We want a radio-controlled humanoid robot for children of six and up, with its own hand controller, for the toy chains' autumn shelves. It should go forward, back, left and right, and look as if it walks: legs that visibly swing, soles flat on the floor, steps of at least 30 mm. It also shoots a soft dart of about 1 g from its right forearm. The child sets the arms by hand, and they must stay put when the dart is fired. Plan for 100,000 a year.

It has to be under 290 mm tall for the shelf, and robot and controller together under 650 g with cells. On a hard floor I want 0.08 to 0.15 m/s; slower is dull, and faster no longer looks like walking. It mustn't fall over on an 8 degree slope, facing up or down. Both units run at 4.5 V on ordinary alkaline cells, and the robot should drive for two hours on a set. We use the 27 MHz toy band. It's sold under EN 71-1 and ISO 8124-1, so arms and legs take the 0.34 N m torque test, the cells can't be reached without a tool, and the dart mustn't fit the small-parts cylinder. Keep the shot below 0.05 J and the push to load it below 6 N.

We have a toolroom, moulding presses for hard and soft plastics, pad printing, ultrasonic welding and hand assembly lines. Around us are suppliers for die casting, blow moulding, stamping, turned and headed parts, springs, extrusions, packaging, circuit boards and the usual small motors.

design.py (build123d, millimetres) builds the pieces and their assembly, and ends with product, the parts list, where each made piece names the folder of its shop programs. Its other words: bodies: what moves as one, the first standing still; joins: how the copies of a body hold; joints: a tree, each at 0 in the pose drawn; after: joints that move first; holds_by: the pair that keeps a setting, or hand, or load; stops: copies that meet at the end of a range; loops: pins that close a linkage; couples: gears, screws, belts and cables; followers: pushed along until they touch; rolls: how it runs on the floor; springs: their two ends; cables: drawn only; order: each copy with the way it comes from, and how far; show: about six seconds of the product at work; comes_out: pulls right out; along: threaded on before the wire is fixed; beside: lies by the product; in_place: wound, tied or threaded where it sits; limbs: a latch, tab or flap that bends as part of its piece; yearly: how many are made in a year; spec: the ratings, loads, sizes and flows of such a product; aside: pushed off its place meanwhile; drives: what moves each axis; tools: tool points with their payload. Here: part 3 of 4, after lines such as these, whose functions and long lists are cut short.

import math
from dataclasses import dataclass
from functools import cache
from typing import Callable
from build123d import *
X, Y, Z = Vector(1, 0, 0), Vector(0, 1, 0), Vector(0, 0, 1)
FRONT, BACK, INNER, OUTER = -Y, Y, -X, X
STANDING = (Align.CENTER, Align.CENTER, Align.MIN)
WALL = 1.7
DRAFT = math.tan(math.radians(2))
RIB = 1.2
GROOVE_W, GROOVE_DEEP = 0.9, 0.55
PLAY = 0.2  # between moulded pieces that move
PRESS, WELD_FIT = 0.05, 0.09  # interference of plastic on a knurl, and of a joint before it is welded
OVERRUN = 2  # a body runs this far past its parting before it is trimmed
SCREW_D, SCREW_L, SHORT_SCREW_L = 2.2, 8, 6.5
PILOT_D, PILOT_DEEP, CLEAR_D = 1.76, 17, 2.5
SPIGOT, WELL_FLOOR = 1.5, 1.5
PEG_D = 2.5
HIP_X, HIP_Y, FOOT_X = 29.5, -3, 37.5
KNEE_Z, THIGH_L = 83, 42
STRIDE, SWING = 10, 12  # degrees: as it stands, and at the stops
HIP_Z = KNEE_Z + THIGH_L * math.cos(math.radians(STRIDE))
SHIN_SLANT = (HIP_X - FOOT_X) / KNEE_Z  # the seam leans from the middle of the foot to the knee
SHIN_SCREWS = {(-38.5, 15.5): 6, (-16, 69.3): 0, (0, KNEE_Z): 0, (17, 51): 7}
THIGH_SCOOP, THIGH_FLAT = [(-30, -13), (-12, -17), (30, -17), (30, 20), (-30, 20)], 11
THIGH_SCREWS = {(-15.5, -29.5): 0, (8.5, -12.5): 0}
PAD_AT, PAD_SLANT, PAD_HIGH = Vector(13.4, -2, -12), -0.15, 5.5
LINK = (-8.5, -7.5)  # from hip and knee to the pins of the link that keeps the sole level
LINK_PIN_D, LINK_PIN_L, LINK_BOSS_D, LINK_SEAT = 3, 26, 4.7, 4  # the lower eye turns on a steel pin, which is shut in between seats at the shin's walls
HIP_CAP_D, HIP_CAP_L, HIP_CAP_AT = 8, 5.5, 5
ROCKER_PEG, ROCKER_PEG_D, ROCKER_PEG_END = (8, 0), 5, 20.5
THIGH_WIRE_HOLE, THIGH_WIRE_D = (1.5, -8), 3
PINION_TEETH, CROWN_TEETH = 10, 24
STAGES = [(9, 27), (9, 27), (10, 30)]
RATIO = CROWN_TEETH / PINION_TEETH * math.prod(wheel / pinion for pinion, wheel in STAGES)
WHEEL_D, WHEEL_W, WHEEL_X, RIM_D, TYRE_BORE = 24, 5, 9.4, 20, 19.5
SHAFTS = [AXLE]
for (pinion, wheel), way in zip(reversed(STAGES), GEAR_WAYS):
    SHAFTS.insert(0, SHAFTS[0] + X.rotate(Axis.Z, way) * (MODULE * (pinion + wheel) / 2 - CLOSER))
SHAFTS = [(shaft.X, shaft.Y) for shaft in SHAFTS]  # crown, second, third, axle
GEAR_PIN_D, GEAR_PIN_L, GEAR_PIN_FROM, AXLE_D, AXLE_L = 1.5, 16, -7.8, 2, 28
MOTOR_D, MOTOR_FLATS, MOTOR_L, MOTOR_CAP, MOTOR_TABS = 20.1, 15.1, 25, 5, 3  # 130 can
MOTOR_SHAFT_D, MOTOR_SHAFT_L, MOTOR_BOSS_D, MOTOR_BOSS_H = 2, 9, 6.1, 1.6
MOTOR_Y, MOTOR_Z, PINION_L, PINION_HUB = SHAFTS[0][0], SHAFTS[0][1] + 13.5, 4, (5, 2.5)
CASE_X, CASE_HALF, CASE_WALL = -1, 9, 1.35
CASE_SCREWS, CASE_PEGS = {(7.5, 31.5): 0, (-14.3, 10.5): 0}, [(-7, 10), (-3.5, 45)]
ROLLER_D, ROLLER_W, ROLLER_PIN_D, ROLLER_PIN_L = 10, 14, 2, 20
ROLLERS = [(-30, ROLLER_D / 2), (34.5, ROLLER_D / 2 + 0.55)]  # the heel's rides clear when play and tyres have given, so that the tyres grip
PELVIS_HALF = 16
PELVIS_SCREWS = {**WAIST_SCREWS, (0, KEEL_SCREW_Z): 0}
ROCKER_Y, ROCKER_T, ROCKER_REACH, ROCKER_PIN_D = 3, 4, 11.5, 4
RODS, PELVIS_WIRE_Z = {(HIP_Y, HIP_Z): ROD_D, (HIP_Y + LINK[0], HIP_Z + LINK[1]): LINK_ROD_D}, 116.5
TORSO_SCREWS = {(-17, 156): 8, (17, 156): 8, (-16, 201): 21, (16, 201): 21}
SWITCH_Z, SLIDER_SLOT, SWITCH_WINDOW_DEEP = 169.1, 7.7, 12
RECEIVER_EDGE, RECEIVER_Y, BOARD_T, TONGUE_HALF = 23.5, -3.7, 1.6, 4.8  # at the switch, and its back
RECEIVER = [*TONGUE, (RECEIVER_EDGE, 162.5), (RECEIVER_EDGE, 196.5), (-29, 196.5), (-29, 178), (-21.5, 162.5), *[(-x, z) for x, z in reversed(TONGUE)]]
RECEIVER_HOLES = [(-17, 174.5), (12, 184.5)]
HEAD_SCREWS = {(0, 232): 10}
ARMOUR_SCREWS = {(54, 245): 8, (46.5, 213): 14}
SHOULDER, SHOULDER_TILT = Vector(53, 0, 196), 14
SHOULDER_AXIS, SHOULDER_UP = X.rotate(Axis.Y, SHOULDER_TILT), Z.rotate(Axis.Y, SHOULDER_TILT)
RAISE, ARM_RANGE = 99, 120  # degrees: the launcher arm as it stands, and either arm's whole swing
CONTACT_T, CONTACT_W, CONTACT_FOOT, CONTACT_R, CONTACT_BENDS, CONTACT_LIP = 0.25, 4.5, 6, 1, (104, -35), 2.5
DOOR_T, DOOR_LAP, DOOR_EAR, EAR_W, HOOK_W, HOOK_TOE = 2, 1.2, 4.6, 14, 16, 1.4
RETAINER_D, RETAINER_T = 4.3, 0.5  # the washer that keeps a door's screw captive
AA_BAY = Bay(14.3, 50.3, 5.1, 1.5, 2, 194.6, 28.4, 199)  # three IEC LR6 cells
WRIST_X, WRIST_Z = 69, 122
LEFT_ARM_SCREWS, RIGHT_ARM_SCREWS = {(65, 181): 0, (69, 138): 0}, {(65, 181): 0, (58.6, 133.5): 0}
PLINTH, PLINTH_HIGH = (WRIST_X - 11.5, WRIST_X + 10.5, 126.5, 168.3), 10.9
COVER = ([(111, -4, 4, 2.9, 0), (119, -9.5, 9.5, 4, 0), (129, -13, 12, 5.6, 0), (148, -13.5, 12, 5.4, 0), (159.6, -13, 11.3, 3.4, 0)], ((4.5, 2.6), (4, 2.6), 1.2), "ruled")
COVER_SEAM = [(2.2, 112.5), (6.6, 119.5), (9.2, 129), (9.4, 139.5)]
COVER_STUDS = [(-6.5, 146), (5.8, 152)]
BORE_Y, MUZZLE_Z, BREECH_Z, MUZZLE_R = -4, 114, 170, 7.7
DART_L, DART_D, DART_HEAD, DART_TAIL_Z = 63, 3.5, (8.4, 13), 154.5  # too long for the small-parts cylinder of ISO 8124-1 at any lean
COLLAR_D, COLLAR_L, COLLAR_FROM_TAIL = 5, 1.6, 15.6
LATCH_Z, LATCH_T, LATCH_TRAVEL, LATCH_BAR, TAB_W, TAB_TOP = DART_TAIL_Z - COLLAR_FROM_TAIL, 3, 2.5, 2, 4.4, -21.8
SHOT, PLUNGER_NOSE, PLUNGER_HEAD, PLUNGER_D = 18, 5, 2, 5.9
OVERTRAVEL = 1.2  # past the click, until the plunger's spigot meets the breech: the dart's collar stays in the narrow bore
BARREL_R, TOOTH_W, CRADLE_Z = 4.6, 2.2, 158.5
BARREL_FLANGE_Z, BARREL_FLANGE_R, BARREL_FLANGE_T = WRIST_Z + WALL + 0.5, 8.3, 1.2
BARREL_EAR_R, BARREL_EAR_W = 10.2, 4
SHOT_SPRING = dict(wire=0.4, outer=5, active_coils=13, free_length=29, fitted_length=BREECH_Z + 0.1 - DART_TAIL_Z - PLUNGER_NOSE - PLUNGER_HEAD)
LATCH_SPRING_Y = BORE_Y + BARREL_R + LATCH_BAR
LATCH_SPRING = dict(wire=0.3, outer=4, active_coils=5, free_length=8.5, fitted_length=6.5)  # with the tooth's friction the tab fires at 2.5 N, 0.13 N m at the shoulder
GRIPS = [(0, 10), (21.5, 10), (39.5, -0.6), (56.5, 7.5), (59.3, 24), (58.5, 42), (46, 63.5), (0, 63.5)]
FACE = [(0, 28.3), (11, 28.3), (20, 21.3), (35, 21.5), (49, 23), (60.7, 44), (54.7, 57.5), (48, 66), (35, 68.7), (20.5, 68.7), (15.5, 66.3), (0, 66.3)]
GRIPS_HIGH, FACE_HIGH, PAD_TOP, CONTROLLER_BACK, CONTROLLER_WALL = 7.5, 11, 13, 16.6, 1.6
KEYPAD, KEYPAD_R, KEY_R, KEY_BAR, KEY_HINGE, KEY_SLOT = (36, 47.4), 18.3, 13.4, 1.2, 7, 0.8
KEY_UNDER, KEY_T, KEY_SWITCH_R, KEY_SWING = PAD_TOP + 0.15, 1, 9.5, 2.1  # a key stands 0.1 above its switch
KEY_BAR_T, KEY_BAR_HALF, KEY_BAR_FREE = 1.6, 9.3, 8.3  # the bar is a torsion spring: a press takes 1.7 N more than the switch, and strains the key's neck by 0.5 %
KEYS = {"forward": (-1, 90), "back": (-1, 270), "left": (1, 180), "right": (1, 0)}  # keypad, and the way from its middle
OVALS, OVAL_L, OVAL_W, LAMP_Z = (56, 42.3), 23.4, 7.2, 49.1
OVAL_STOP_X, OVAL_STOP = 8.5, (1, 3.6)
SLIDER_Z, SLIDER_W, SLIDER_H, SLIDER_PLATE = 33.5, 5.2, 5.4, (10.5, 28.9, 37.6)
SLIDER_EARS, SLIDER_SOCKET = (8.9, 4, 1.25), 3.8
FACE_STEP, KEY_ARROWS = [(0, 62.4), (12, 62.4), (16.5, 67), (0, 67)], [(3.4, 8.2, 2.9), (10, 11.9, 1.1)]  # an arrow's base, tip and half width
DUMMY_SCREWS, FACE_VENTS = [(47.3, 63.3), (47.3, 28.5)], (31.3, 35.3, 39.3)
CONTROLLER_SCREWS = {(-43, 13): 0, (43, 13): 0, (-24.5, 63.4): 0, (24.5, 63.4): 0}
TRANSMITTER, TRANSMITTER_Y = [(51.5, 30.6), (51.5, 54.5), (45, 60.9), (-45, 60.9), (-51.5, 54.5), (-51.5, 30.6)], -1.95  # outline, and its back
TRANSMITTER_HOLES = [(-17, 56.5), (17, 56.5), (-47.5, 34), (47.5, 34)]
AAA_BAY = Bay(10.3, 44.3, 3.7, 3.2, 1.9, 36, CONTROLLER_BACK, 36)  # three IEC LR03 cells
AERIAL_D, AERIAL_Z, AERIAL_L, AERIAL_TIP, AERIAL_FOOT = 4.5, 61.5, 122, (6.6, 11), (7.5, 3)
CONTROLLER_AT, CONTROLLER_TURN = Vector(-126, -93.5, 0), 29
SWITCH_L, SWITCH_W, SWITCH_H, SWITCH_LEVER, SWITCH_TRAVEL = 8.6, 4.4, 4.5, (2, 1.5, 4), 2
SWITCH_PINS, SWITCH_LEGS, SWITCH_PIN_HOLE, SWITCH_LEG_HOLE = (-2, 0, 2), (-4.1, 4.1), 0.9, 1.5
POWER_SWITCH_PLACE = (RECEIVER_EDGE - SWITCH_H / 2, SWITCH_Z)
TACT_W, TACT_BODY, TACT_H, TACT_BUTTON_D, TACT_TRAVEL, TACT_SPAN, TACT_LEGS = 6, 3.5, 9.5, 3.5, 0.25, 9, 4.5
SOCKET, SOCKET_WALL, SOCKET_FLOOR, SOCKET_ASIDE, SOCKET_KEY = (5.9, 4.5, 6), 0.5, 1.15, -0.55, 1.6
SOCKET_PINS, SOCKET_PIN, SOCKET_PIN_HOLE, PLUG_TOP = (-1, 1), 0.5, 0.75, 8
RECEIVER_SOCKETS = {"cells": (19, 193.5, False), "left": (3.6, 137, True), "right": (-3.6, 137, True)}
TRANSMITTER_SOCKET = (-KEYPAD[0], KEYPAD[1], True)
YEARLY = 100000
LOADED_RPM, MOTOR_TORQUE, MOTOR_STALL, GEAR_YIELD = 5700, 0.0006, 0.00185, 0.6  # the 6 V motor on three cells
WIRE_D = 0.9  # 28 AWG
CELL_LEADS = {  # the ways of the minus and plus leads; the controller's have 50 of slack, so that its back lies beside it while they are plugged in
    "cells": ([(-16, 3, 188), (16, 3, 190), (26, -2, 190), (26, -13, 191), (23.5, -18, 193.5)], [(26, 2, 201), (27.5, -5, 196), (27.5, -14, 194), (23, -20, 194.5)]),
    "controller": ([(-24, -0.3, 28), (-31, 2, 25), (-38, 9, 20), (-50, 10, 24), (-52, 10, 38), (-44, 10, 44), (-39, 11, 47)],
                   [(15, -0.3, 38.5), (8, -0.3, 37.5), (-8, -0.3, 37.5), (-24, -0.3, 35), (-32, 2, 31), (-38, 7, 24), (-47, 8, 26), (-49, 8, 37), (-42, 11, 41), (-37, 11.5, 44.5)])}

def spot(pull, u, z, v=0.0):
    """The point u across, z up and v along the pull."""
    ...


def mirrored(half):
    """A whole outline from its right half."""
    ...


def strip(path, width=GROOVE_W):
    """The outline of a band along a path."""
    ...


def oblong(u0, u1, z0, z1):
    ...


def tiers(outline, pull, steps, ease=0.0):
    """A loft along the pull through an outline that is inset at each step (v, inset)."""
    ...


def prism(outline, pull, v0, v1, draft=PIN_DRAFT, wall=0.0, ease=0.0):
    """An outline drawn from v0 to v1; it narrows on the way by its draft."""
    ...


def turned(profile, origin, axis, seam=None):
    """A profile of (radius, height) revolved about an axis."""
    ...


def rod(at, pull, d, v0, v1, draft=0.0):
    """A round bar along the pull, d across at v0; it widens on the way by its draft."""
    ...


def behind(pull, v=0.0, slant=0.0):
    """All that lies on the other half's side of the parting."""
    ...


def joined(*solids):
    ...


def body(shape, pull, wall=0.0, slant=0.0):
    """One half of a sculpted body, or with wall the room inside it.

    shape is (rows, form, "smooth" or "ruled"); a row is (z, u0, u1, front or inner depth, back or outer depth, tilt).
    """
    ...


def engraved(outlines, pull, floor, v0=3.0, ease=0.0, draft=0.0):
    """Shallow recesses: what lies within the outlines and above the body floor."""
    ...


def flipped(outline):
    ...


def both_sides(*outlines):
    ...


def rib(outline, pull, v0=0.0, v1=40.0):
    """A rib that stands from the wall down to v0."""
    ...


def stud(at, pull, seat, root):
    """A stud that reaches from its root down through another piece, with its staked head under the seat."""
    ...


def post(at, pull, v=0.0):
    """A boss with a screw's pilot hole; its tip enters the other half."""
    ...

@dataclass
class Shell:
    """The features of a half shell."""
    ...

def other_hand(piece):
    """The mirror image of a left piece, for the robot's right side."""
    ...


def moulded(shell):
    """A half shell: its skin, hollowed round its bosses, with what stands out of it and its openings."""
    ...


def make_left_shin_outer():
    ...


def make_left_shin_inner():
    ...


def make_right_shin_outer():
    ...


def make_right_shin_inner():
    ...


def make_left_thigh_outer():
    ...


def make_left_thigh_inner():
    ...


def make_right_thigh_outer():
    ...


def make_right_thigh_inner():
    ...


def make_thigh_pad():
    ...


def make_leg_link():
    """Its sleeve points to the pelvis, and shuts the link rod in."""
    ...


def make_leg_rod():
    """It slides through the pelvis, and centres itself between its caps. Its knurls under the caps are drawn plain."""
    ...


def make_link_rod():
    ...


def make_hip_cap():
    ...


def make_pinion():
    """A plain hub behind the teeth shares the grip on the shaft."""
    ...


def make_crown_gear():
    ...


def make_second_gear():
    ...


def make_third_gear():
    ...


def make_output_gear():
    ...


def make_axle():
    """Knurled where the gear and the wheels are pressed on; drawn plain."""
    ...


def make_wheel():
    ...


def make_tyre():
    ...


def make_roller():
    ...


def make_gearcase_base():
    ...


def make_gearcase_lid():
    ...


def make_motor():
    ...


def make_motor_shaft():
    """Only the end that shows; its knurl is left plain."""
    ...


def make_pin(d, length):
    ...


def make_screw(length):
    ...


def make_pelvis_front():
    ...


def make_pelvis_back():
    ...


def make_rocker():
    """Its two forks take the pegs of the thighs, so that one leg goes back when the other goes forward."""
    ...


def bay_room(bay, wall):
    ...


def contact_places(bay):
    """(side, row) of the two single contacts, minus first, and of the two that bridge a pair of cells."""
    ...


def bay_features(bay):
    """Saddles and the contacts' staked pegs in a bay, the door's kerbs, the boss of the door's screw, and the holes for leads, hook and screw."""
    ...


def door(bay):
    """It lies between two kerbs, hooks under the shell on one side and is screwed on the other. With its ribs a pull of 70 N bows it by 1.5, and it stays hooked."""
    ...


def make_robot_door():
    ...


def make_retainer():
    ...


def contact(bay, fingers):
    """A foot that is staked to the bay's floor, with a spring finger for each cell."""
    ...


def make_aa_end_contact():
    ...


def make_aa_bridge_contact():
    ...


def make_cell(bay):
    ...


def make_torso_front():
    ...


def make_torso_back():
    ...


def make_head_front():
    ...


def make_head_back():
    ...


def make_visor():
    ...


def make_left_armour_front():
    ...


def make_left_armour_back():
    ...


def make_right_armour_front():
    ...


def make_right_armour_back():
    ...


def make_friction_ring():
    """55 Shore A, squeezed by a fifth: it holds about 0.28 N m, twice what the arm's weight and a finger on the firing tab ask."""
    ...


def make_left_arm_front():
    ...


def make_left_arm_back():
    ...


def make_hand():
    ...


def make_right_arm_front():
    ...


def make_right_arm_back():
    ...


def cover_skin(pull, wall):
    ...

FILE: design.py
def launcher_cover():
    studs, stems = [stud(at, FRONT, -WALL, 0.5) for at in COVER_STUDS], [rod(at, FRONT, PEG_D + 0.7, 0, 12, DRAFT) for at in COVER_STUDS]
    tab = prism(oblong(-TAB_W / 2 - PLAY, TAB_W / 2 + PLAY, LATCH_Z - LATCH_T - PLAY, LATCH_Z + PLAY), FRONT, 2, 12, 0)
    floor = body(COVER, FRONT, 0.4)
    lines = engraved([oblong(-13, 13, z, z + GROOVE_W) for z in (141.5, 144)], FRONT, floor, 3.2) + engraved(both_sides(strip(COVER_SEAM, 0.6)), FRONT, floor, 1)
    return Shell(cover_skin, FRONT, inside=stems, raised=studs, recesses=lines, bores=[tab], wall=1.5)


def make_launcher_cover():
    return other_hand(moulded(launcher_cover()))


def barrel_bore():
    """Narrow for the dart's collar and wide for the plunger, which the step keeps in; the slot takes the latch's tooth."""
    step = DART_TAIL_Z + PLUNGER_NOSE - SHOT
    near, far = COLLAR_D / 2 + 0.12, PLUNGER_D / 2 + 0.1
    bore = turned([(0, MUZZLE_Z - 1), (near + 0.25, MUZZLE_Z - 1), (near, step), (far, step), (far + 0.28, BREECH_Z + 1), (0, BREECH_Z + 1)], Y * BORE_Y, Z)
    low, high = TOOTH_W / 2 + 0.1, TOOTH_W / 2 + 0.5
    slot = Solid.make_loft([Wire.make_polygon([(x, y, z) for x, y in oblong(-half, half, BORE_Y, BORE_Y + 6)]) for half, z in ((low, LATCH_Z - LATCH_T - 0.1), (high, BREECH_Z + 1))], ruled=True)
    return bore, slot


def fist_pocket():
    """It cores the fist out from behind, round the barrel."""
    top = BARREL_FLANGE_Z + BARREL_FLANGE_T
    pocket = turned([(0, 117.2), (MUZZLE_R - 2.8, 117.2), (MUZZLE_R - 1.8, 118.3), (MUZZLE_R - 1.5, top), (0, top)], Vector(), Z)
    return pocket.cut(turned([(0, 116), (BARREL_R + 0.2, 116), (BARREL_R + 0.05, top + 1), (0, top + 1)], Y * BORE_Y, Z))


def make_barrel():
    """The black fist and the barrel in one; a flange holds it in the cuff, and two ears on the flange key it."""
    low, top = BARREL_FLANGE_Z, BARREL_FLANGE_Z + BARREL_FLANGE_T
    with BuildPart() as barrel:
        with BuildSketch(Plane.XY.offset(low)):
            Circle(BARREL_FLANGE_R)
            Rectangle(2 * BARREL_EAR_R, BARREL_EAR_W)
        extrude(amount=BARREL_FLANGE_T)
        with BuildSketch(Plane.XZ):
            Polygon((0, 115.5), (MUZZLE_R - 2, 115.5), (MUZZLE_R - 0.3, 117.5), (MUZZLE_R - 0.05, low), (0, low), align=None)
        revolve(axis=Axis.Z)
        add(turned([(0, MUZZLE_Z), (4, MUZZLE_Z), (4.15, low), (BARREL_R, low), (BARREL_R, top), (BARREL_R - 0.4, BREECH_Z), (0, BREECH_Z)], Y * BORE_Y, Z))
        for k, x in enumerate((-4.8, -1.6, 1.6, 4.8)):  # knuckles
            tip = 109 if k == 0 else 112.5
            add(turned([(0, tip), (0.9, tip + 0.2), (1.5, tip + 1.2), (1.75, 116.5), (0, 116.5)], Vector(x * 0.85, 3.3 - abs(x) / 4, 0), Z))
        add([fist_pocket(), *barrel_bore()], mode=Mode.SUBTRACT)
    return barrel.part


def make_latch():
    """A frame round the barrel. Its tooth stands before the dart's collar until the tab is pressed."""
    inner, outer = BARREL_R + 0.15, BARREL_R + 0.15 + LATCH_BAR
    top, floor, tooth = BORE_Y - BARREL_R - LATCH_TRAVEL, BORE_Y + BARREL_R, BORE_Y + DART_D / 2 + 0.1
    with BuildPart() as latch:
        with BuildSketch():
            Polygon(*mirrored([(1.3, LATCH_SPRING_Y + 2), (1.3, LATCH_SPRING_Y), (outer, LATCH_SPRING_Y), (outer, top - LATCH_BAR), (TAB_W / 2, top - LATCH_BAR), (TAB_W / 2, TAB_TOP + 0.6), (TAB_W / 2 - 0.6, TAB_TOP)])[::-1], align=None)
            Polygon(*oblong(-inner, inner, top, floor), align=None, mode=Mode.SUBTRACT)
        extrude(amount=LATCH_T)
        with BuildSketch(Plane.YZ):
            Polygon((floor, 0), (floor, LATCH_T), (tooth, LATCH_T), (tooth, LATCH_T - 0.8), (tooth + 1.2, 0), align=None)  # the collar rides over the ramp
        extrude(amount=TOOTH_W / 2, both=True)
        with Locations(*[(0, LATCH_SPRING_Y, z) for z in (0, LATCH_T)]):
            Box(4, 3, 1.2, align=(Align.CENTER, Align.MIN, Align.CENTER), mode=Mode.SUBTRACT)  # the spigot fits the spring
        with Locations((0, TAB_TOP + 2.3, 0)):
            Box(1.8, 2.2, 2, mode=Mode.SUBTRACT)  # pocket in the tab
    return latch.part


def make_plunger():
    head = PLUNGER_NOSE + PLUNGER_HEAD
    end = head + SHOT_SPRING["fitted_length"] - OVERTRAVEL
    with BuildPart() as plunger:
        with BuildSketch(Plane.XZ):
            Polygon((0, 0), (1.5, 0), (1.65, PLUNGER_NOSE), (PLUNGER_D / 2, PLUNGER_NOSE), (PLUNGER_D / 2, head), (1.8, head), (1.6, end), (0, end), align=None)
        revolve(axis=Axis.Z)
    return plunger.part


def make_dart_shaft():
    """A neck near its end keys the soft tip, which is moulded over it."""
    r, collar, end = DART_D / 2, -COLLAR_FROM_TAIL, 4 - DART_L
    neck = [(r, end + 2), (r - 0.6, end + 2), (r - 0.6, end + 4.5), (r, end + 5.5)]
    with BuildPart() as shaft:
        with BuildSketch(Plane.XZ):
            Polygon((0, end), (r - 0.3, end), (r, end + 0.3), *neck, (r, collar), (COLLAR_D / 2, collar), (COLLAR_D / 2, collar + 0.8), (r, collar + COLLAR_L), (r, -0.4), (r - 0.4, 0), (0, 0), align=None)
        revolve(axis=Axis.Z)
    return shaft.part

def make_dart_tip():
    d, length = DART_HEAD
    with BuildPart() as tip:
        with BuildSketch(Plane.XZ):
            with Locations((0, 7.2)):
                Ellipse(d / 2, 7.2)
            Rectangle(d, length, align=(Align.MIN, Align.MIN), mode=Mode.INTERSECT)
        revolve(axis=Axis.Z)
        add(make_dart_shaft().moved(Pos(0, 0, DART_L)), mode=Mode.SUBTRACT)
    return tip.part


def coil(spring):
    with BuildPart() as tube:
        Cylinder(spring["outer"] / 2, spring["fitted_length"], align=STANDING)
        Hole(spring["outer"] / 2 - spring["wire"])
    return tube.part


def make_shot_spring():
    return coil(SHOT_SPRING)


def make_latch_spring():
    return coil(LATCH_SPRING)


def slab(half, pull, high, wall, bevel):
    """A tier of the controller with a bevelled edge."""
    edge = bevel - wall * 0.6
    return tiers(mirrored(half), pull, [(-OVERRUN, wall), (high - wall - edge, wall + high * DRAFT), (high - wall, wall + high * DRAFT + edge)], 2 if wall < 0.5 else 0)


def controller_skin(pull, wall):
    if pull == BACK:
        return joined(slab(GRIPS, pull, CONTROLLER_BACK, wall, 3), slab(FACE, pull, CONTROLLER_BACK - 3.5, wall, 2)).cut(bay_room(AAA_BAY, wall))
    pads = [turned([(0, 5), (KEYPAD_R - wall, 5), (KEYPAD_R - wall - 0.2, FACE_HIGH - wall / 2), (KEYPAD_R - 2.4 - wall / 2, PAD_TOP - wall), (0, PAD_TOP - wall)], spot(pull, s * KEYPAD[0], KEYPAD[1]), pull) for s in (-1, 1)]
    half, low, high = SLIDER_PLATE
    plate = prism(oblong(-half, half, low, high), pull, 5, FACE_HIGH + 1 - wall, DRAFT, wall)
    return joined(slab(GRIPS, pull, GRIPS_HIGH, wall, 2.5), slab(FACE, pull, FACE_HIGH, wall, 1.5), plate, *pads)


def on_key(key, out, across=0.0):
    """(x, z) of a point on a key: out from its keypad's middle, and across."""
    side, way = KEYS[key]
    point = Vector(side * KEYPAD[0], KEYPAD[1]) + Vector(out, across).rotate(Axis.Z, way)
    return point.X, point.Y


def key_outline(key, grow=0.0):
    """A key is a half disc with cut corners."""
    root, r = KEY_BAR + KEY_SLOT - grow, KEY_R - KEY_SLOT + grow
    at = lambda out, across: spot(FRONT, *on_key(key, out, across))
    corner, cut = X.rotate(Axis.Z, 70) * r, KEY_BAR_HALF + grow / 2
    return Face(Wire([Edge.make_three_point_arc(at(corner.X, -corner.Y), at(r, 0), at(corner.X, corner.Y)), *Wire.make_polygon([at(corner.X, corner.Y), at(root, cut), at(root, -cut), at(corner.X, -corner.Y)], close=False).edges()]))


def key_opening(key):
    """The opening of the keypad under a key."""
    return Solid.extrude(key_outline(key, KEY_SLOT).moved(Pos(FRONT * (KEY_UNDER - 3))), FRONT * 3)


def key_relief(key):
    """The opening under a keypad's bar, which leaves it free to twist."""
    return prism([on_key(key, *p) for p in oblong(-KEY_BAR - 1, KEY_BAR + 1, -KEY_BAR_FREE, KEY_BAR_FREE)], FRONT, KEY_UNDER - 3, KEY_UNDER, 0)


def key_plate(key):
    """A key with its hinge and its arrows."""
    plate = Solid.extrude(key_outline(key).moved(Pos(FRONT * KEY_UNDER)), FRONT * KEY_T)
    hinge = prism([on_key(key, *p) for p in oblong(0, 3, -KEY_HINGE / 2, KEY_HINGE / 2)], FRONT, KEY_UNDER, KEY_UNDER + KEY_T, 0)
    arrows = [prism([on_key(key, *p) for p in ((base, -half), (tip, 0), (base, half))], FRONT, KEY_UNDER + 0.5, KEY_UNDER + KEY_T + 0.4, 0, ease=half / 4) for base, tip, half in KEY_ARROWS]
    return joined(plate, hinge, *arrows)


def key_bar(key):
    """The bar across a keypad, on which its two keys rock."""
    return prism([on_key(key, *p) for p in oblong(-KEY_BAR, KEY_BAR, -KEY_BAR_HALF, KEY_BAR_HALF)], FRONT, KEY_UNDER + KEY_T - KEY_BAR_T, KEY_UNDER + KEY_T, 0)


def oval_slot(z, side):
    with BuildSketch(Plane.XZ.offset(FACE_HIGH - 2.2)) as ring:
        with Locations((0, z)):
            SlotOverall(OVAL_L + KEY_SLOT, OVAL_W + KEY_SLOT)
            SlotOverall(OVAL_L - KEY_SLOT, OVAL_W - KEY_SLOT, mode=Mode.SUBTRACT)
        with Locations((side * 11.6, z)):
            Rectangle(20, 20, mode=Mode.INTERSECT)
    return Solid.extrude(ring.sketch.face(), FRONT * 3.2)


def aerial_seat(pull):
    """A half collar on the top edge, and the hole for the aerial's sleeve."""
    collar = turned([(AERIAL_D / 2 - 1, 65.2), (3.7, 65.2), (3.5, 68.5), (AERIAL_D / 2 - 1, 68.5)], Vector(), Z, -pull).cut(behind(pull))
    return collar, turned([(0, 63), (AERIAL_D / 2 + 0.03, 63), (AERIAL_D / 2 + 0.03, 71), (0, 71)], Vector(), Z, -pull)


def controller_half(pull):
    """The keys are parts of the front, each pair on a torsion bar, each key over its switch."""
    collar, hole = aerial_seat(pull)
    stops = lambda z: both_sides(oblong(OVAL_STOP_X - OVAL_STOP[0] / 2, OVAL_STOP_X + OVAL_STOP[0] / 2, z - OVAL_STOP[1] / 2, z + OVAL_STOP[1] / 2))
    if pull == BACK:
        inside, raised, bores = bay_features(AAA_BAY)
        ledge = rib(oblong(-4, 4, AERIAL_Z - 0.3 - RIB, AERIAL_Z - 0.15), pull, 1.2, 18)  # under the aerial's foot
        raised += [rib(stop, pull, TRANSMITTER_Y + 0.1, AAA_BAY.floor - 1) for stop in stops(OVALS[1])]  # they back the board, away from its screws
        return Shell(controller_skin, pull, wells=CONTROLLER_SCREWS, inside=[*inside, ledge], raised=[*raised, collar], notches=[hole], bores=bores, wall=CONTROLLER_WALL)
    board = BOARD_T - TRANSMITTER_Y
    inside = [post(at, pull, board + SPIGOT) for at in TRANSMITTER_HOLES] + [rib(stop, pull, board + 0.1, FACE_HIGH) for z in OVALS for stop in stops(z)]
    raised = [collar, key_bar("forward"), key_bar("right"), *map(key_plate, KEYS)]
    openings = [joined(key_opening(one), key_opening(other), key_relief(one)) for one, other in (("forward", "back"), ("left", "right"))]
    bores = [*[oval_slot(z, side) for z in OVALS for side in (-1, 1)], rod((0, LAMP_Z), pull, 3.2, 8, 13)]
    bores.append(prism(oblong(-SLIDER_SLOT / 2, SLIDER_SLOT / 2, SLIDER_Z - SLIDER_W / 2 - PLAY, SLIDER_Z + SLIDER_W / 2 + PLAY), pull, 5, 14, 0))
    floor = FACE_HIGH - GROOVE_DEEP
    marks = [prism(oblong(-0.5, 0.5, z - OVAL_W / 2, z + OVAL_W / 2), pull, floor, 13, 0) for z in OVALS]
    marks += [prism(oblong(s * x - 0.7, s * x + 0.7, 65, 70), pull, floor - 0.2, 13, 0) for x in FACE_VENTS for s in (-1, 1)]
    marks.append(prism(mirrored(FACE_STEP), pull, floor, 13, 0))
    for x, z in DUMMY_SCREWS + flipped(DUMMY_SCREWS):
        marks += rod((x, z), pull, 3.4, floor, 13).cut(prism(strip([(x - 2, z - 2), (x + 2, z + 2)]), pull, 9, 14, 0)).solids()
    return Shell(controller_skin, pull, posts=CONTROLLER_SCREWS, inside=inside, raised=raised, notches=[hole], hollows=openings, recesses=marks + openings, bores=bores, wall=CONTROLLER_WALL)


def make_controller_front():
    return moulded(controller_half(FRONT))


def make_controller_back():
    return moulded(controller_half(BACK))


def make_controller_door():
    return door(AAA_BAY)


def make_aaa_end_contact():
    return contact(AAA_BAY, 1)


def make_aaa_bridge_contact():
    return contact(AAA_BAY, 2)


def make_slider():
    """A ribbed knob that is pushed on a slide switch's lever; its ears keep it behind its slot."""
    with BuildPart() as knob:
        with BuildSketch():
            RectangleRounded(SLIDER_W, SLIDER_W, 0.6)
        extrude(amount=SLIDER_H, taper=1)
        with BuildSketch():
            RectangleRounded(*SLIDER_EARS[:2], 1.5)
        extrude(amount=SLIDER_EARS[2])
        with Locations((0, 0, SLIDER_H)):
            with GridLocations(1.7, 0, 3, 1):
                Box(0.9, SLIDER_W - 1, 0.8)
        Box(SWITCH_LEVER[0] - 0.03, SWITCH_LEVER[1] - 0.03, SLIDER_SOCKET, align=STANDING, mode=Mode.SUBTRACT)
    return knob.part


def make_aerial_sleeve():
    with BuildPart() as sleeve:
        Cylinder(AERIAL_D / 2, AERIAL_L, align=STANDING)
        Hole(AERIAL_D / 2 - 1)
    return sleeve.part


def make_aerial_foot():
    """A collar that is welded on the sleeve and trapped in the controller."""
    d, length = AERIAL_FOOT
    with BuildPart() as foot:
        Cone(d / 2, d / 2 - 0.08, length, align=STANDING)
        Hole((AERIAL_D - WELD_FIT) / 2)
    return foot.part


def make_aerial_tip():
    d, length = AERIAL_TIP
    with BuildPart() as tip:
        Cone(d / 2, d / 2 - 0.15, length, align=STANDING)
        fillet(tip.edges().group_by(Axis.Z)[-1], 2.4)
        Cone((AERIAL_D - WELD_FIT) / 2, (AERIAL_D - WELD_FIT) / 2 - 0.001, length - 3, align=STANDING, mode=Mode.SUBTRACT)
    return tip.part


def switch_frame(turn, along=0.0):
    return Location((along, 0, (SWITCH_W if turn else SWITCH_H) / 2), (turn, 0, 0))


def make_slide_switch(turn):
    with BuildPart() as switch:
        with Locations(switch_frame(turn)):
            Box(SWITCH_L - 0.4, SWITCH_W - 0.4, SWITCH_H)  # base
            with Locations((0, 0, 0.4)):
                Box(SWITCH_L, SWITCH_W, SWITCH_H - 0.8)  # steel frame folded round it
            with Locations((0, 0, SWITCH_H / 2)):
                Box(SWITCH_LEVER[0] + SWITCH_TRAVEL + 0.2, SWITCH_LEVER[1] + 0.2, 2, mode=Mode.SUBTRACT)
        with Locations(*[(x, 0, -1.2) for x in SWITCH_PINS]):
            Box(0.6, 0.4, 4)
        with Locations(*[(x, 0, -1) for x in SWITCH_LEGS]):
            Box(0.3, 1.1, 4)
    return switch.part


def lever_root(turn):
    """Where the lever leaves the switch, at the -x end of its travel."""
    return switch_frame(turn, -SWITCH_TRAVEL / 2) * Pos(0, 0, SWITCH_H / 2)


def make_switch_lever(turn):
    with BuildPart() as lever:
        with Locations(lever_root(turn) * Pos(0, 0, -0.95)):
            Box(*SWITCH_LEVER[:2], SWITCH_LEVER[2] + 0.95, align=STANDING)
    return lever.part


def make_tact_switch():
    side = TACT_W / 2
    leg = [(side - 0.3, 1), (side - 0.3, 1.3), (side + 0.7, 1.3), (side + 0.7, 0.3), (TACT_SPAN / 2, 0.3), (TACT_SPAN / 2, 0), (side + 0.4, 0), (side + 0.4, 1)]
    with BuildPart() as switch:
        Box(TACT_W, TACT_W, TACT_BODY - 0.4, align=STANDING)
        with Locations((0, 0, TACT_BODY - 0.2)):
            Box(TACT_W - 0.3, TACT_W - 0.3, 0.4)  # steel cover
        with Locations((0, 0, TACT_BODY + 0.1)):
            with GridLocations(0.76 * TACT_W, 0.76 * TACT_W, 2, 2):
                Cylinder(0.07 * TACT_W, 0.2)  # the pegs that rivet it on
        with Locations((0, 0, TACT_BODY)):
            Cylinder(TACT_BUTTON_D / 2 + 0.1, 2.6, mode=Mode.SUBTRACT)
        for y in (-TACT_LEGS / 2, TACT_LEGS / 2):
            with BuildSketch(Plane.XZ.offset(y)):
                Polygon(*leg[::-1], align=None)
                mirror(about=Plane.YZ)
            extrude(amount=0.35, both=True)
    return switch.part


def make_tact_button():
    with BuildPart() as button:
        with Locations((0, 0, TACT_BODY - 0.8)):
            Cylinder(TACT_BUTTON_D / 2, TACT_H - TACT_BODY + 0.8, align=STANDING)
        chamfer(button.faces().sort_by(Axis.Z)[-1].edges(), 0.15)
    return button.part


def make_lamp():
    """Its legs go on through the board, but are drawn only as far as its face."""
    with BuildPart() as lamp:
        Cylinder(1.5, 5.16, align=STANDING)
        fillet(lamp.edges().group_by(Axis.Z)[-1], 1.49)
        Cylinder(1.9, 1, align=STANDING)
        with Locations((-1.27, 0, -4), (1.27, 0, -4)):
            Box(0.5, 0.5, 4, align=STANDING)
    return lamp.part


def make_lead_socket():
    length, wide, high = SOCKET
    with BuildPart() as housing:
        with Locations((0, SOCKET_ASIDE, 0)):
            Box(length, wide, high, align=STANDING)
        with Locations((0, SOCKET_ASIDE, SOCKET_FLOOR)):
            Box(length - 2 * SOCKET_WALL, wide - 2 * SOCKET_WALL, high, align=STANDING, mode=Mode.SUBTRACT)
            Box(SOCKET_KEY + 0.2, wide, high, align=(Align.CENTER, Align.MIN, Align.MIN), mode=Mode.SUBTRACT)  # keyway
        with Locations(*[(x, 0, -3.4) for x in SOCKET_PINS]):
            Box(SOCKET_PIN, SOCKET_PIN, 3.4 + high - 1, align=STANDING)
    return housing.part


def make_lead_plug():
    length, wide, high = SOCKET
    with BuildPart() as housing:
        with Locations((0, SOCKET_ASIDE, SOCKET_FLOOR)):
            Box(length - 2 * SOCKET_WALL + 0.02, wide - 2 * SOCKET_WALL + 0.02, PLUG_TOP - SOCKET_FLOOR, align=STANDING)
            Box(SOCKET_KEY, wide / 2, PLUG_TOP - SOCKET_FLOOR, align=(Align.CENTER, Align.MIN, Align.MIN))  # key
        with Locations((0, SOCKET_ASIDE, PLUG_TOP - 1)):
            Box(length - 0.1, wide, 1, align=STANDING)  # grip
        with Locations(*[(x, 0, 0) for x in SOCKET_PINS]):
            Box(SOCKET_PIN, SOCKET_PIN, high - 0.5, align=STANDING, mode=Mode.SUBTRACT)
    return housing.part


def board(outline, holes, switch, way, sockets):
    """A bare board; its x and y are the x and z of its housing."""
    with BuildPart() as plate:
        with BuildSketch():
            Polygon(*outline, align=None)
            with Locations(*holes):
                Circle(CLEAR_D / 2, mode=Mode.SUBTRACT)
            for places, d in ((SWITCH_PINS, SWITCH_PIN_HOLE), (SWITCH_LEGS, SWITCH_LEG_HOLE)):
                with Locations(*[Vector(*switch) + way * step for step in places]):
                    Circle(d / 2, mode=Mode.SUBTRACT)
            with Locations(*[(x + pin, y) for x, y, _ in sockets for pin in SOCKET_PINS]):
                Circle(SOCKET_PIN_HOLE / 2, mode=Mode.SUBTRACT)
        extrude(amount=BOARD_T)
    return plate.part


def make_receiver_board():
    return board(RECEIVER, RECEIVER_HOLES, POWER_SWITCH_PLACE, Y, RECEIVER_SOCKETS.values())


def make_transmitter_board():
    return board(TRANSMITTER, TRANSMITTER_HOLES, (0, SLIDER_Z), X, [TRANSMITTER_SOCKET])


def facing(origin, z_dir, x_dir=None):
    """The place of a piece whose z points along z_dir."""
    return Location(Plane(origin, x_dir or (Y if abs(z_dir.X) > 0.9 else X), z_dir))


def point(place, x=0.0, y=0.0, z=0.0):
    return (place * Pos(x, y, z)).position


def heading(place, way):
    return point(place, *way) - point(place)


def across(side, v):
    """A point of the left side, or its mirror image on the right."""
    return Vector(side * v.X, v.Y, v.Z)


def screw_places(places, pull, slant=0.0, side=1):
    """Screws whose heads sit in the wells of the half on that pull."""
    return [facing(across(side, spot(pull, *at, slant * at[1] * pull.X - reach + SPIGOT + WELL_FLOOR)), across(side, pull)) for at, reach in places.items()]


def gear_phases():
    """How far each shaft's gear is turned so that the teeth mesh, from the crown on."""
    phases = [90 + 180 / CROWN_TEETH]
    for (pinion, wheel), a, b in zip(STAGES, SHAFTS, SHAFTS[1:]):
        way = math.degrees(math.atan2(b[1] - a[1], b[0] - a[0]))
        phases.append(way + 180 + 180 / wheel - (phases[-1] - way) * pinion / wheel)
    return phases


def contact_place(bay, side, row):
    """A contact lies on the bay's floor with its finger toward the end wall."""
    return facing(Vector(side * (bay.half - CONTACT_FOOT - CONTACT_R - CONTACT_T), bay.floor, bay.z + row * bay.pitch), BACK, X * side)


def socket_place(board_at, x, y, on_back):
    return board_at * (Pos(x, y, 0) * Rot(0, 180, 0) if on_back else Pos(x, y, BOARD_T))


def cell_places(bay):
    return [facing(Vector(-way * bay.cell_l / 2, bay.axis, bay.z + row * bay.pitch), X * way) for row, way in ((-1, 1), (0, -1), (1, 1))]


# Places. Of each pair, the left one comes first.
SIDES = {"left": 1, "right": -1}
STEP = THIGH_L * math.sin(math.radians(STRIDE))
THIGH_AT = {s: Pos(s * HIP_X, HIP_Y, HIP_Z) * Rot(s * STRIDE, 0, 0) for s in (1, -1)}
LINK_AT = {s: Pos(0, *LINK) * THIGH_AT[s] * facing(Vector(), X * -s, Y * -s) for s in (1, -1)}
SHIN_AT = {s: Pos(s * FOOT_X, HIP_Y + s * STEP, 0) for s in (1, -1)}
CASE_AT = {s: SHIN_AT[s] * Pos(s * CASE_X, 0, 0) for s in (1, -1)}
MOTOR_AT = {s: CASE_AT[s] * Pos(0, MOTOR_Y, MOTOR_Z) for s in (1, -1)}
GEAR_AT = {s: [CASE_AT[s] * facing(Vector(0, *at), X) * Rot(0, 0, phase) for at, phase in zip(SHAFTS, gear_phases())] for s in (1, -1)}
WHEELS_AT = [CASE_AT[s] * facing(Vector(way * WHEEL_X, *SHAFTS[3]), X * way) for s in (1, -1) for way in (1, -1)]
ROLLERS_AT = [SHIN_AT[s] * facing(Vector(0, *at), X) for s in (1, -1) for at in ROLLERS]
ROCKER_TILT = math.degrees(math.asin(ROCKER_PEG[0] * math.sin(math.radians(STRIDE)) / ROCKER_REACH))
ROCKER_AT = Pos(0, ROCKER_Y + ROCKER_T, HIP_Z) * Rot(0, -ROCKER_TILT, 0) * facing(Vector(), FRONT)
ARM_AT = Pos(across(-1, SHOULDER)) * Location((0, 0, 0), across(-1, -SHOULDER_AXIS), -RAISE) * Pos(across(-1, -SHOULDER))
WRIST_AT = ARM_AT * Pos(-WRIST_X, 0, 0)
DART_AT = WRIST_AT * Pos(0, BORE_Y, DART_TAIL_Z)
RECEIVER_AT = facing(Y * RECEIVER_Y, FRONT)
POWER_SWITCH_AT = RECEIVER_AT * Pos(*POWER_SWITCH_PLACE, BOARD_T) * Rot(0, 0, 90)
POWER_LEVER_AT = POWER_SWITCH_AT * lever_root(90)
HANDSET_AT = Pos(CONTROLLER_AT) * Rot(0, 0, CONTROLLER_TURN)
TRANSMITTER_AT = HANDSET_AT * facing(Y * TRANSMITTER_Y, FRONT)
HANDSET_SWITCH_AT = TRANSMITTER_AT * Pos(0, SLIDER_Z, BOARD_T) * Rot(0, 0, 180)
HANDSET_LEVER_AT = HANDSET_SWITCH_AT * lever_root(0)
TACTS_AT = [TRANSMITTER_AT * Pos(*on_key(key, KEY_SWITCH_R), BOARD_T) for key in KEYS]
SOCKETS_AT = {**{name: socket_place(RECEIVER_AT, *at) for name, at in RECEIVER_SOCKETS.items()}, "controller": socket_place(TRANSMITTER_AT, *TRANSMITTER_SOCKET)}
BAYS = [(Pos(), AA_BAY), (HANDSET_AT, AAA_BAY)]
KNOB_ON = SWITCH_LEVER[2] - SLIDER_SOCKET

if __name__ == "__main__":
    screw, short_screw = make_screw(SCREW_L), make_screw(SHORT_SCREW_L)
    pad, link, hip_cap, ring, slider = make_thigh_pad(), make_leg_link(), make_hip_cap(), make_friction_ring(), make_slider()
    case_base, case_lid, motor, motor_shaft, pinion = make_gearcase_base(), make_gearcase_lid(), make_motor(), make_motor_shaft(), make_pinion()
    crown, second, third, output = make_crown_gear(), make_second_gear(), make_third_gear(), make_output_gear()
    axle, wheel, tyre, roller = make_axle(), make_wheel(), make_tyre(), make_roller()
    gear_pin, roller_pin, link_pin, retainer = make_pin(GEAR_PIN_D, GEAR_PIN_L), make_pin(ROLLER_PIN_D, ROLLER_PIN_L), make_pin(LINK_PIN_D, LINK_PIN_L), make_retainer()
    lead_socket, lead_plug = make_lead_socket(), make_lead_plug()
    aa_end, aa_bridge, aaa_end, aaa_bridge = make_aa_end_contact(), make_aa_bridge_contact(), make_aaa_end_contact(), make_aaa_bridge_contact()
    aa_cell, aaa_cell, tact, tact_button = make_cell(AA_BAY), make_cell(AAA_BAY), make_tact_switch(), make_tact_button()
    assembly = Compound(children=[
        Pos() * make_pelvis_front(),  # Pelvis front-1
        Pos() * make_pelvis_back(),  # Pelvis back-1
        *[place * screw for place in screw_places(PELVIS_SCREWS, BACK)],  # Pelvis screw
        facing(Vector(0, HIP_Y, HIP_Z), X) * make_leg_rod(),  # Leg rod-1
        facing(Vector(0, HIP_Y + LINK[0], HIP_Z + LINK[1]), X) * make_link_rod(),  # Link rod-1
        *[facing(Vector(s * (HIP_X + HIP_CAP_AT), HIP_Y, HIP_Z), X * s) * hip_cap for s in (1, -1)],  # Hip cap
        ROCKER_AT * make_rocker(),  # Rocker-1
        THIGH_AT[1] * make_left_thigh_outer(),  # Left thigh outer-1
        THIGH_AT[1] * make_left_thigh_inner(),  # Left thigh inner-1
        THIGH_AT[-1] * make_right_thigh_outer(),  # Right thigh outer-1
        THIGH_AT[-1] * make_right_thigh_inner(),  # Right thigh inner-1
        *[THIGH_AT[s] * place * screw for s in (1, -1) for place in screw_places(THIGH_SCREWS, INNER, side=s)],  # Thigh screw
        *[THIGH_AT[s] * Pos(across(s, PAD_AT)) * Rot(0, 0, 90 - 90 * s) * pad for s in (1, -1)],  # Thigh pad
        *[LINK_AT[s] * link for s in (1, -1)],  # Leg link
        *[LINK_AT[s] * Pos(0, -THIGH_L, -LINK_PIN_L / 2) * link_pin for s in (1, -1)],  # Link pin
        SHIN_AT[1] * make_left_shin_outer(),  # Left shin outer-1
        SHIN_AT[1] * make_left_shin_inner(),  # Left shin inner-1
        SHIN_AT[-1] * make_right_shin_outer(),  # Right shin outer-1
        SHIN_AT[-1] * make_right_shin_inner(),  # Right shin inner-1
        *[SHIN_AT[s] * place * screw for s in (1, -1) for place in screw_places(SHIN_SCREWS, INNER, SHIN_SLANT, s)],  # Shin screw
        *[CASE_AT[s] * case_base for s in (1, -1)],  # Gearcase base
        *[CASE_AT[s] * case_lid for s in (1, -1)],  # Gearcase lid
        *[CASE_AT[s] * place * screw for s in (1, -1) for place in screw_places(CASE_SCREWS, OUTER)],  # Gearcase screw
        *[MOTOR_AT[s] * motor for s in (1, -1)],  # Motor
        *[MOTOR_AT[s] * motor_shaft for s in (1, -1)],  # Motor shaft
        *[MOTOR_AT[s] * Pos(0, 0, -MOTOR_SHAFT_L) * pinion for s in (1, -1)],  # Pinion
        *[GEAR_AT[s][0] * crown for s in (1, -1)],  # Crown gear
        *[GEAR_AT[s][1] * second for s in (1, -1)],  # Second gear
        *[GEAR_AT[s][2] * third for s in (1, -1)],  # Third gear
        *[GEAR_AT[s][3] * output for s in (1, -1)],  # Output gear
        *[GEAR_AT[s][k] * Pos(0, 0, GEAR_PIN_FROM) * gear_pin for s in (1, -1) for k in range(3)],  # Gear pin
        *[GEAR_AT[s][3] * axle for s in (1, -1)],  # Axle
        *[place * wheel for place in WHEELS_AT],  # Wheel
        *[place * tyre for place in WHEELS_AT],  # Tyre
        *[place * roller for place in ROLLERS_AT],  # Roller
        *[place * Pos(0, 0, -ROLLER_PIN_L / 2) * roller_pin for place in ROLLERS_AT],  # Roller pin
        Pos() * make_torso_front(),  # Torso front-1
        Pos() * make_torso_back(),  # Torso back-1
        *[place * screw for place in screw_places(TORSO_SCREWS, BACK)],  # Torso screw
        RECEIVER_AT * make_receiver_board(),  # Receiver board-1
        *[RECEIVER_AT * Pos(*at, BOARD_T) * screw for at in RECEIVER_HOLES],  # Receiver screw
        *[place * lead_socket for place in SOCKETS_AT.values()],  # Lead socket
        *[place * lead_plug for place in SOCKETS_AT.values()],  # Lead plug
        POWER_SWITCH_AT * make_slide_switch(90),  # Power switch-1
        POWER_SWITCH_AT * make_switch_lever(90),  # Power switch lever-1
        *[place * Pos(0, 0, KNOB_ON) * slider for place in (POWER_LEVER_AT, HANDSET_LEVER_AT)],  # Slider
        *[contact_place(AA_BAY, *at) * aa_end for at in contact_places(AA_BAY)[0]],  # AA end contact
        *[contact_place(AA_BAY, *at) * aa_bridge for at in contact_places(AA_BAY)[1]],  # AA bridge contact
        *[place * aa_cell for place in cell_places(AA_BAY)],  # AA cell
        facing(Vector(0, AA_BAY.face, AA_BAY.z), BACK) * make_robot_door(),  # Robot door-1
        *[place * facing(spot(BACK, *bay.screw, bay.face + DOOR_T), BACK) * screw for place, bay in BAYS],  # Door screw
        *[place * facing(spot(BACK, *bay.screw, bay.face - RETAINER_T - PLAY), BACK) * retainer for place, bay in BAYS],  # Screw retainer
        Pos() * make_head_front(),  # Head front-1
        Pos() * make_head_back(),  # Head back-1
        Pos() * make_visor(),  # Visor-1
        screw_places(HEAD_SCREWS, BACK)[0] * screw,  # Head screw-1
        Pos() * make_left_armour_front(),  # Left armour front-1
        Pos() * make_left_armour_back(),  # Left armour back-1
        Pos() * make_right_armour_front(),  # Right armour front-1
        Pos() * make_right_armour_back(),  # Right armour back-1
        *[place * screw for s in (1, -1) for place in screw_places(ARMOUR_SCREWS, BACK, side=s)],  # Armour screw
        *[facing(across(s, SHOULDER), across(s, SHOULDER_AXIS)) * ring for s in (1, -1)],  # Friction ring
        Pos() * make_left_arm_front(),  # Left arm front-1
        Pos() * make_left_arm_back(),  # Left arm back-1
        Pos() * make_hand(),  # Hand-1
        ARM_AT * make_right_arm_front(),  # Right arm front-1
        ARM_AT * make_right_arm_back(),  # Right arm back-1
        *[place * screw for place in screw_places(LEFT_ARM_SCREWS, BACK) + [ARM_AT * at for at in screw_places(RIGHT_ARM_SCREWS, BACK, side=-1)]],  # Arm screw
        WRIST_AT * Pos(0, -PLINTH_HIGH, 0) * make_launcher_cover(),  # Launcher cover-1
        WRIST_AT * make_barrel(),  # Barrel-1
        WRIST_AT * Pos(0, 0, LATCH_Z - LATCH_T) * make_latch(),  # Latch-1
        WRIST_AT * facing(Vector(0, LATCH_SPRING_Y, LATCH_Z - LATCH_T / 2), BACK) * make_latch_spring(),  # Latch spring-1
        DART_AT * make_plunger(),  # Plunger-1
        DART_AT * Pos(0, 0, PLUNGER_NOSE + PLUNGER_HEAD) * make_shot_spring(),  # Shot spring-1
        DART_AT * make_dart_shaft(),  # Dart shaft-1
        DART_AT * Pos(0, 0, -DART_L) * make_dart_tip(),  # Dart tip-1
        HANDSET_AT * make_controller_front(),  # Controller front-1
        HANDSET_AT * make_controller_back(),  # Controller back-1
        *[HANDSET_AT * place * screw for place in screw_places(CONTROLLER_SCREWS, BACK)],  # Controller screw
        TRANSMITTER_AT * make_transmitter_board(),  # Transmitter board-1
        *[TRANSMITTER_AT * Pos(*at) * Rot(180, 0, 0) * short_screw for at in TRANSMITTER_HOLES],  # Transmitter screw
        HANDSET_SWITCH_AT * make_slide_switch(0),  # Controller switch-1
        HANDSET_SWITCH_AT * make_switch_lever(0),  # Controller switch lever-1
        *[place * tact for place in TACTS_AT],  # Key switch
        *[place * tact_button for place in TACTS_AT],  # Key switch button
        TRANSMITTER_AT * Pos(0, LAMP_Z, BOARD_T + 4) * make_lamp(),  # Lamp-1
        *[HANDSET_AT * contact_place(AAA_BAY, *at) * aaa_end for at in contact_places(AAA_BAY)[0]],  # AAA end contact
        *[HANDSET_AT * contact_place(AAA_BAY, *at) * aaa_bridge for at in contact_places(AAA_BAY)[1]],  # AAA bridge contact
        *[HANDSET_AT * place * aaa_cell for place in cell_places(AAA_BAY)],  # AAA cell
        HANDSET_AT * facing(Vector(0, AAA_BAY.face, AAA_BAY.z), BACK) * make_controller_door(),  # Controller door-1
        HANDSET_AT * Pos(0, 0, AERIAL_Z) * make_aerial_sleeve(),  # Aerial sleeve-1
        HANDSET_AT * Pos(0, 0, AERIAL_Z) * make_aerial_foot(),  # Aerial foot-1
        HANDSET_AT * Pos(0, 0, AERIAL_Z + AERIAL_L - AERIAL_TIP[1] + 3) * make_aerial_tip(),  # Aerial tip-1
    ])


def copies(name, *numbers):
    return [f"{name}-{k}" for k in numbers]

def made(folder, material="ABS", finish="white plastic", **more):
    return {"folder": folder, "material": material, "finish": finish, **more}


def put(way, travel, *names):
    return {"put": list(names), "from": way, "travel": travel}


def first(*names):
    return {"put": list(names)}


def wire(colour, *points):
    """A lead through (body, point); it runs smoothly from each point to the next."""
    spots = [at for _, at in points]
    ways = [((b - at).normalized() if b != at else Vector()) + ((at - a).normalized() if a != at else Vector()) for a, at, b in zip([spots[0], *spots], spots, [*spots[1:], spots[-1]])]
    return {"d": WIRE_D, "finish": f"{colour} plastic", "through": [[on, at, way.normalized()] for (on, at), way in zip(points, ways)]}


def plug_end(name, pin):
    """Where a lead leaves its plug, and a point a little further out."""
    return [point(SOCKETS_AT[name], SOCKET_PINS[pin], 0, PLUG_TOP + out) for out in (0, 2.5)]


def motor_wire(name, lead, colour):
    """From its plug in a slack loop through pelvis, hip and knee to a terminal of the foot's motor. The knot inside the thigh that takes a pull is left out."""
    s, apart = SIDES[name], 0.55 if lead == "a" else -0.55
    plug = [across(s, at) for at in plug_end(name, (lead == "a") == (s < 0))]
    z = plug[0].Z
    trunk = [*plug, (8, 11 - apart * 2, z), (11.5 - apart * 2, 7, z), (11 - apart * 2, 2.5, z - 1.5), (8.5 - apart, 1.2, 131), (8.5 - apart, 1.2, 122), (11.5, 0, PELVIS_WIRE_Z - apart), (PELVIS_HALF, -0.6, PELVIS_WIRE_Z - apart)]
    y, z = THIGH_WIRE_HOLE
    thigh = [(-THIGH_FLAT + 1, y, z - apart), (-4 - apart, y + apart, z - 2.5), (apart, y, -20), (apart, 4.5, 8 - THIGH_L), (apart, 5.7, -THIGH_L), (apart, 3.2, -THIGH_L - 6.5)]
    terminal = MOTOR_Y + math.copysign(MOTOR_D * 0.33, apart)
    shin = [(-5.5 + apart, 1.5 + apart, 71), (CASE_X - 1.5, terminal, MOTOR_Z + MOTOR_L + MOTOR_TABS + 1.5 * (lead == "b")), (CASE_X, terminal, MOTOR_Z + MOTOR_L + MOTOR_TABS)][::1 + (lead == "a")]
    return wire(colour, *[("trunk", across(s, Vector(*p))) for p in trunk], *[(f"{name} thigh", point(THIGH_AT[s], *across(s, Vector(*p)))) for p in thigh], *[(f"{name} shin", point(SHIN_AT[s], *across(s, Vector(*p)))) for p in shin])


def cell_wire(place, bay, plug, pole):
    """From an end contact through the bay's floor to its plug; pole is 0 for minus and 1 for plus."""
    contact = contact_places(bay)[0][pole]
    x, z = bay.lead_hole(*contact)
    path = [(x, bay.floor + CONTACT_T + WIRE_D / 2, z + contact[1] * 2.3), (x, bay.floor - 0.5, z), (x, bay.floor - WALL - 0.7, z), *CELL_LEADS[plug][pole]]
    return wire(("black", "red")[pole], *[("trunk", at) for at in (*[point(place, *p) for p in path], *plug_end(plug, 1 - pole)[::-1])])


def leg(name):
    """Bodies, joints and order of one leg with its drive."""
    s, k, cap = SIDES[name], 1 if name == "left" else 2, name.capitalize()
    one, two, three, four = (lambda piece, n=n: copies(piece, *range(n * (k - 1) + 1, n * k + 1)) for n in (1, 2, 3, 4))
    thigh, shin = ([f"{cap} {link} {half}-1" for half in ("outer", "inner")] for link in ("thigh", "shin"))
    gears = [("crown", "Crown gear"), ("second gear", "Second gear"), ("third gear", "Third gear"), ("wheel", "Output gear")]
    bodies = {
        f"{name} thigh": [*thigh, *two("Thigh screw"), *one("Thigh pad")],
        f"{name} shin": [*shin, *four("Shin screw"), *one("Gearcase base"), *one("Gearcase lid"), *two("Gearcase screw"), *one("Motor"), *three("Gear pin"), *two("Roller pin"), *one("Link pin")],
        f"{name} link": one("Leg link"),
        f"{name} rotor": [*one("Motor shaft"), *one("Pinion")],
        **{f"{name} {gear}": one(piece) for gear, piece in gears},
        f"{name} toe roller": two("Roller")[:1],
        f"{name} heel roller": two("Roller")[1:],
    }
    bodies[f"{name} wheel"] += [*one("Axle"), *two("Wheel"), *two("Tyre")]
    hinge = lambda joint, on, moves, at, axis=X, **more: {"name": f"{name} {joint}", "type": "hinge", "on": on, "moves": f"{name} {moves}", "at": at, "axis": axis, **more}
    swing = [-SWING - s * STRIDE, SWING - s * STRIDE]
    joints = [  # hip and knee have no drive of their own: they follow the foot, whose gear train holds them
        hinge("hip", "trunk", "thigh", point(THIGH_AT[s]), range=swing),
        hinge("knee", f"{name} thigh", "shin", point(THIGH_AT[s], z=-THIGH_L)),
        hinge("link", "trunk", "link", point(LINK_AT[s])),
        hinge("rotor", f"{name} shin", "rotor", point(MOTOR_AT[s]), Z),
        *[hinge(gear, f"{name} shin", gear, point(place)) for (gear, _), place in zip(gears, GEAR_AT[s])],
        *[hinge(roller, f"{name} shin", roller, point(place)) for roller, place in zip(("toe roller", "heel roller"), ROLLERS_AT[2 * k - 2:])],
    ]
    couples = [{"follows": f"{name} {a}", "drive": f"{name} {b}", "ratio": -wheel / pinion, "between": one(small) + one(large)} for (a, small), (b, large), (pinion, wheel) in zip(gears, gears[1:], STAGES)][::-1]
    couples.append({"follows": f"{name} rotor", "drive": f"{name} crown", "ratio": CROWN_TEETH / PINION_TEETH, "between": one("Pinion") + one("Crown gear")})
    loops = [{"between": [f"{name} link", f"{name} shin"], "at": point(LINK_AT[s], y=-THIGH_L), "axis": X}]
    joins = [[*one("Pinion"), *one("Motor shaft"), "press"], [*one("Output gear"), *one("Axle"), "press"], [*one("Thigh pad"), thigh[0], "snap"], [*one("Hip cap"), "Leg rod-1", "press"]]
    joins += [[pin, *one("Gearcase base"), "press"] for pin in three("Gear pin")]
    joins += [[wheel, other, "press"] for wheel, tyre in zip(two("Wheel"), two("Tyre")) for other in (tyre, *one("Axle"))]
    inward = X * -s
    order = [
        {"group": f"{name} axle", "steps": [first(*one("Axle")), put(X, 30, *one("Output gear"))]},
        {"group": f"{name} motor", "steps": [first(*one("Motor"), *one("Motor shaft")), put(-Z, 10, *one("Pinion"))]},
        *[{"group": wheel, "steps": [first(wheel), put(X * way, 10, tyre)]} for wheel, tyre, way in zip(two("Wheel"), two("Tyre"), (1, -1))],
        {"group": f"{name} drive", "steps": [
            first(*one("Gearcase base")), put(X, 25, *three("Gear pin")), put(X, 30, *one("Crown gear")), put(X, 30, f"@{name} motor"), put(X, 30, *one("Second gear")),
            put(X, 30, *one("Third gear")), put(X, 35, f"@{name} axle"), put(X, 25, *one("Gearcase lid")), put(X, 20, *two("Gearcase screw")),
            *[put(X * way, 15, f"@{wheel}") for wheel, way in zip(two("Wheel"), (1, -1))]]},
        # The plug's two leads are threaded through the open thigh, and soldered to the motor before the shin is closed.
        {"group": f"{name} thigh", "steps": [first(thigh[1]), put(-inward, 15, *one("Leg link")), put(-inward, 25, thigh[0]), put(inward, 30, *two("Thigh screw"))]},
        {"group": f"{name} leg", "steps": [
            first(shin[0]), put(inward, 45, f"@{name} drive"), put(inward, 25, *two("Roller pin")), put(inward, 30, *two("Roller")), put(inward, 25, *one("Link pin")),
            put(inward, 45, f"@{name} thigh"), put(inward, 45, shin[1]), put(inward, 45, *four("Shin screw"))]},
    ]
    stops = [{"joint": f"{name} hip", "at": end, "between": [thigh[1], "Link rod-1"]} for end in swing]
    drive = {"joint": f"{name} wheel", "by": [*one("Motor"), *one("Motor shaft")], "rated": round(MOTOR_TORQUE * RATIO * GEAR_YIELD, 3), "peak": round(MOTOR_STALL * RATIO * GEAR_YIELD, 2), "speed": round(LOADED_RPM / RATIO * 6)}
    return {"bodies": bodies, "joints": joints, "couples": couples, "loops": loops, "joins": joins, "order": order, "stops": stops, "drives": [drive]}


def shoulder_order(name):
    s, k, cap = SIDES[name], 1 if name == "left" else 2, name.capitalize()
    return {"group": f"{name} shoulder", "steps": [first(f"{cap} armour back-1"), put(FRONT, 45, f"@{name} arm"), put(FRONT, 120, f"{cap} armour front-1"), put(BACK, 50, *copies("Armour screw", 2 * k - 1, 2 * k))]}


def door_order(place, name, k):
    out = heading(place, BACK)
    return [put(out, 8, f"Screw retainer-{k}"), {"put": [name], "path": [heading(place, X) * (HOOK_TOE + 0.1), out * 10]}, put(out, 14, f"Door screw-{k}")]


LEGS = [leg(name) for name in SIDES]
of_legs = lambda key: [entry for one in LEGS for entry in one[key]]
ARM_UP, SHOT_WAY = heading(ARM_AT, FRONT), heading(ARM_AT, -Z)
HANDSET_BACK = heading(HANDSET_AT, BACK)
SHELLS = [
    "Pelvis front", "Pelvis back", "Torso front", "Head front", "Head back", "Robot door", "Slider", "Controller front", "Controller door",
    *[f"{side} {link} {half}" for side in ("Left", "Right") for link in ("thigh", "shin") for half in ("outer", "inner")],
    *[f"{side} {link} {half}" for side in ("Left", "Right") for link in ("armour", "arm") for half in ("front", "back")]]
folder = lambda name: name.lower().replace(" ", "_")
MOTOR = {"bought": "small brushed DC motor 130, 6 V, 12500 rpm, knurled shaft, built-in suppression capacitor", "material": "steel"}
POWER_SWITCH = {"bought": "slide switch SPDT, 8.6 x 4.4, 2 mm travel, lever 4, right angle"}
HANDSET_SWITCH = {"bought": "slide switch SPDT, 8.6 x 4.4, 2 mm travel, lever 4"}
TACT_SWITCH = {"bought": "tactile switch 6 x 6 x 9.5, surface mount, 1.6 N"}

product = {
    "name": "Radio-controlled dart-firing toy robot with its controller",
    "yearly": YEARLY,
    "pieces": {
        **{name: made(folder(name)) for name in SHELLS},
        **{name: made(folder(name), set=True) for name in ("Torso back", "Controller back", "Launcher cover")},
        "Visor": made("visor", finish="black plastic", set=True),
        **{name: made(folder(name), finish="black plastic") for name in ("Thigh pad", "Hand", "Barrel")},
        **{name: made(folder(name), "acetal (POM)") for name in ("Gearcase base", "Gearcase lid", "Pinion", "Second gear", "Output gear", "Leg link", "Rocker", "Hip cap", "Latch", "Plunger")},
        **{name: made(folder(name), "PA6", "#ece6d2 plastic") for name in ("Crown gear", "Third gear")},
        **{name: made(folder(name), "PP", "black plastic") for name in ("Wheel", "Dart shaft")},
        **{name: made(folder(name), "TPE", "black rubber") for name in ("Tyre", "Friction ring", "Dart tip")},
        **{name: made(folder(name), "PP") for name in ("Aerial sleeve", "Aerial foot", "Aerial tip")},
        **{name: made(folder(name), "spring steel", "nickel", flexible=True) for name in ("AA end contact", "AA bridge contact", "AAA end contact", "AAA bridge contact")},
        **{name: made(folder(name), "spring steel", "steel") for name in ("Shot spring", "Latch spring")},
        **{name: made(folder(name), "FR4", "green plastic") for name in ("Receiver board", "Transmitter board")},
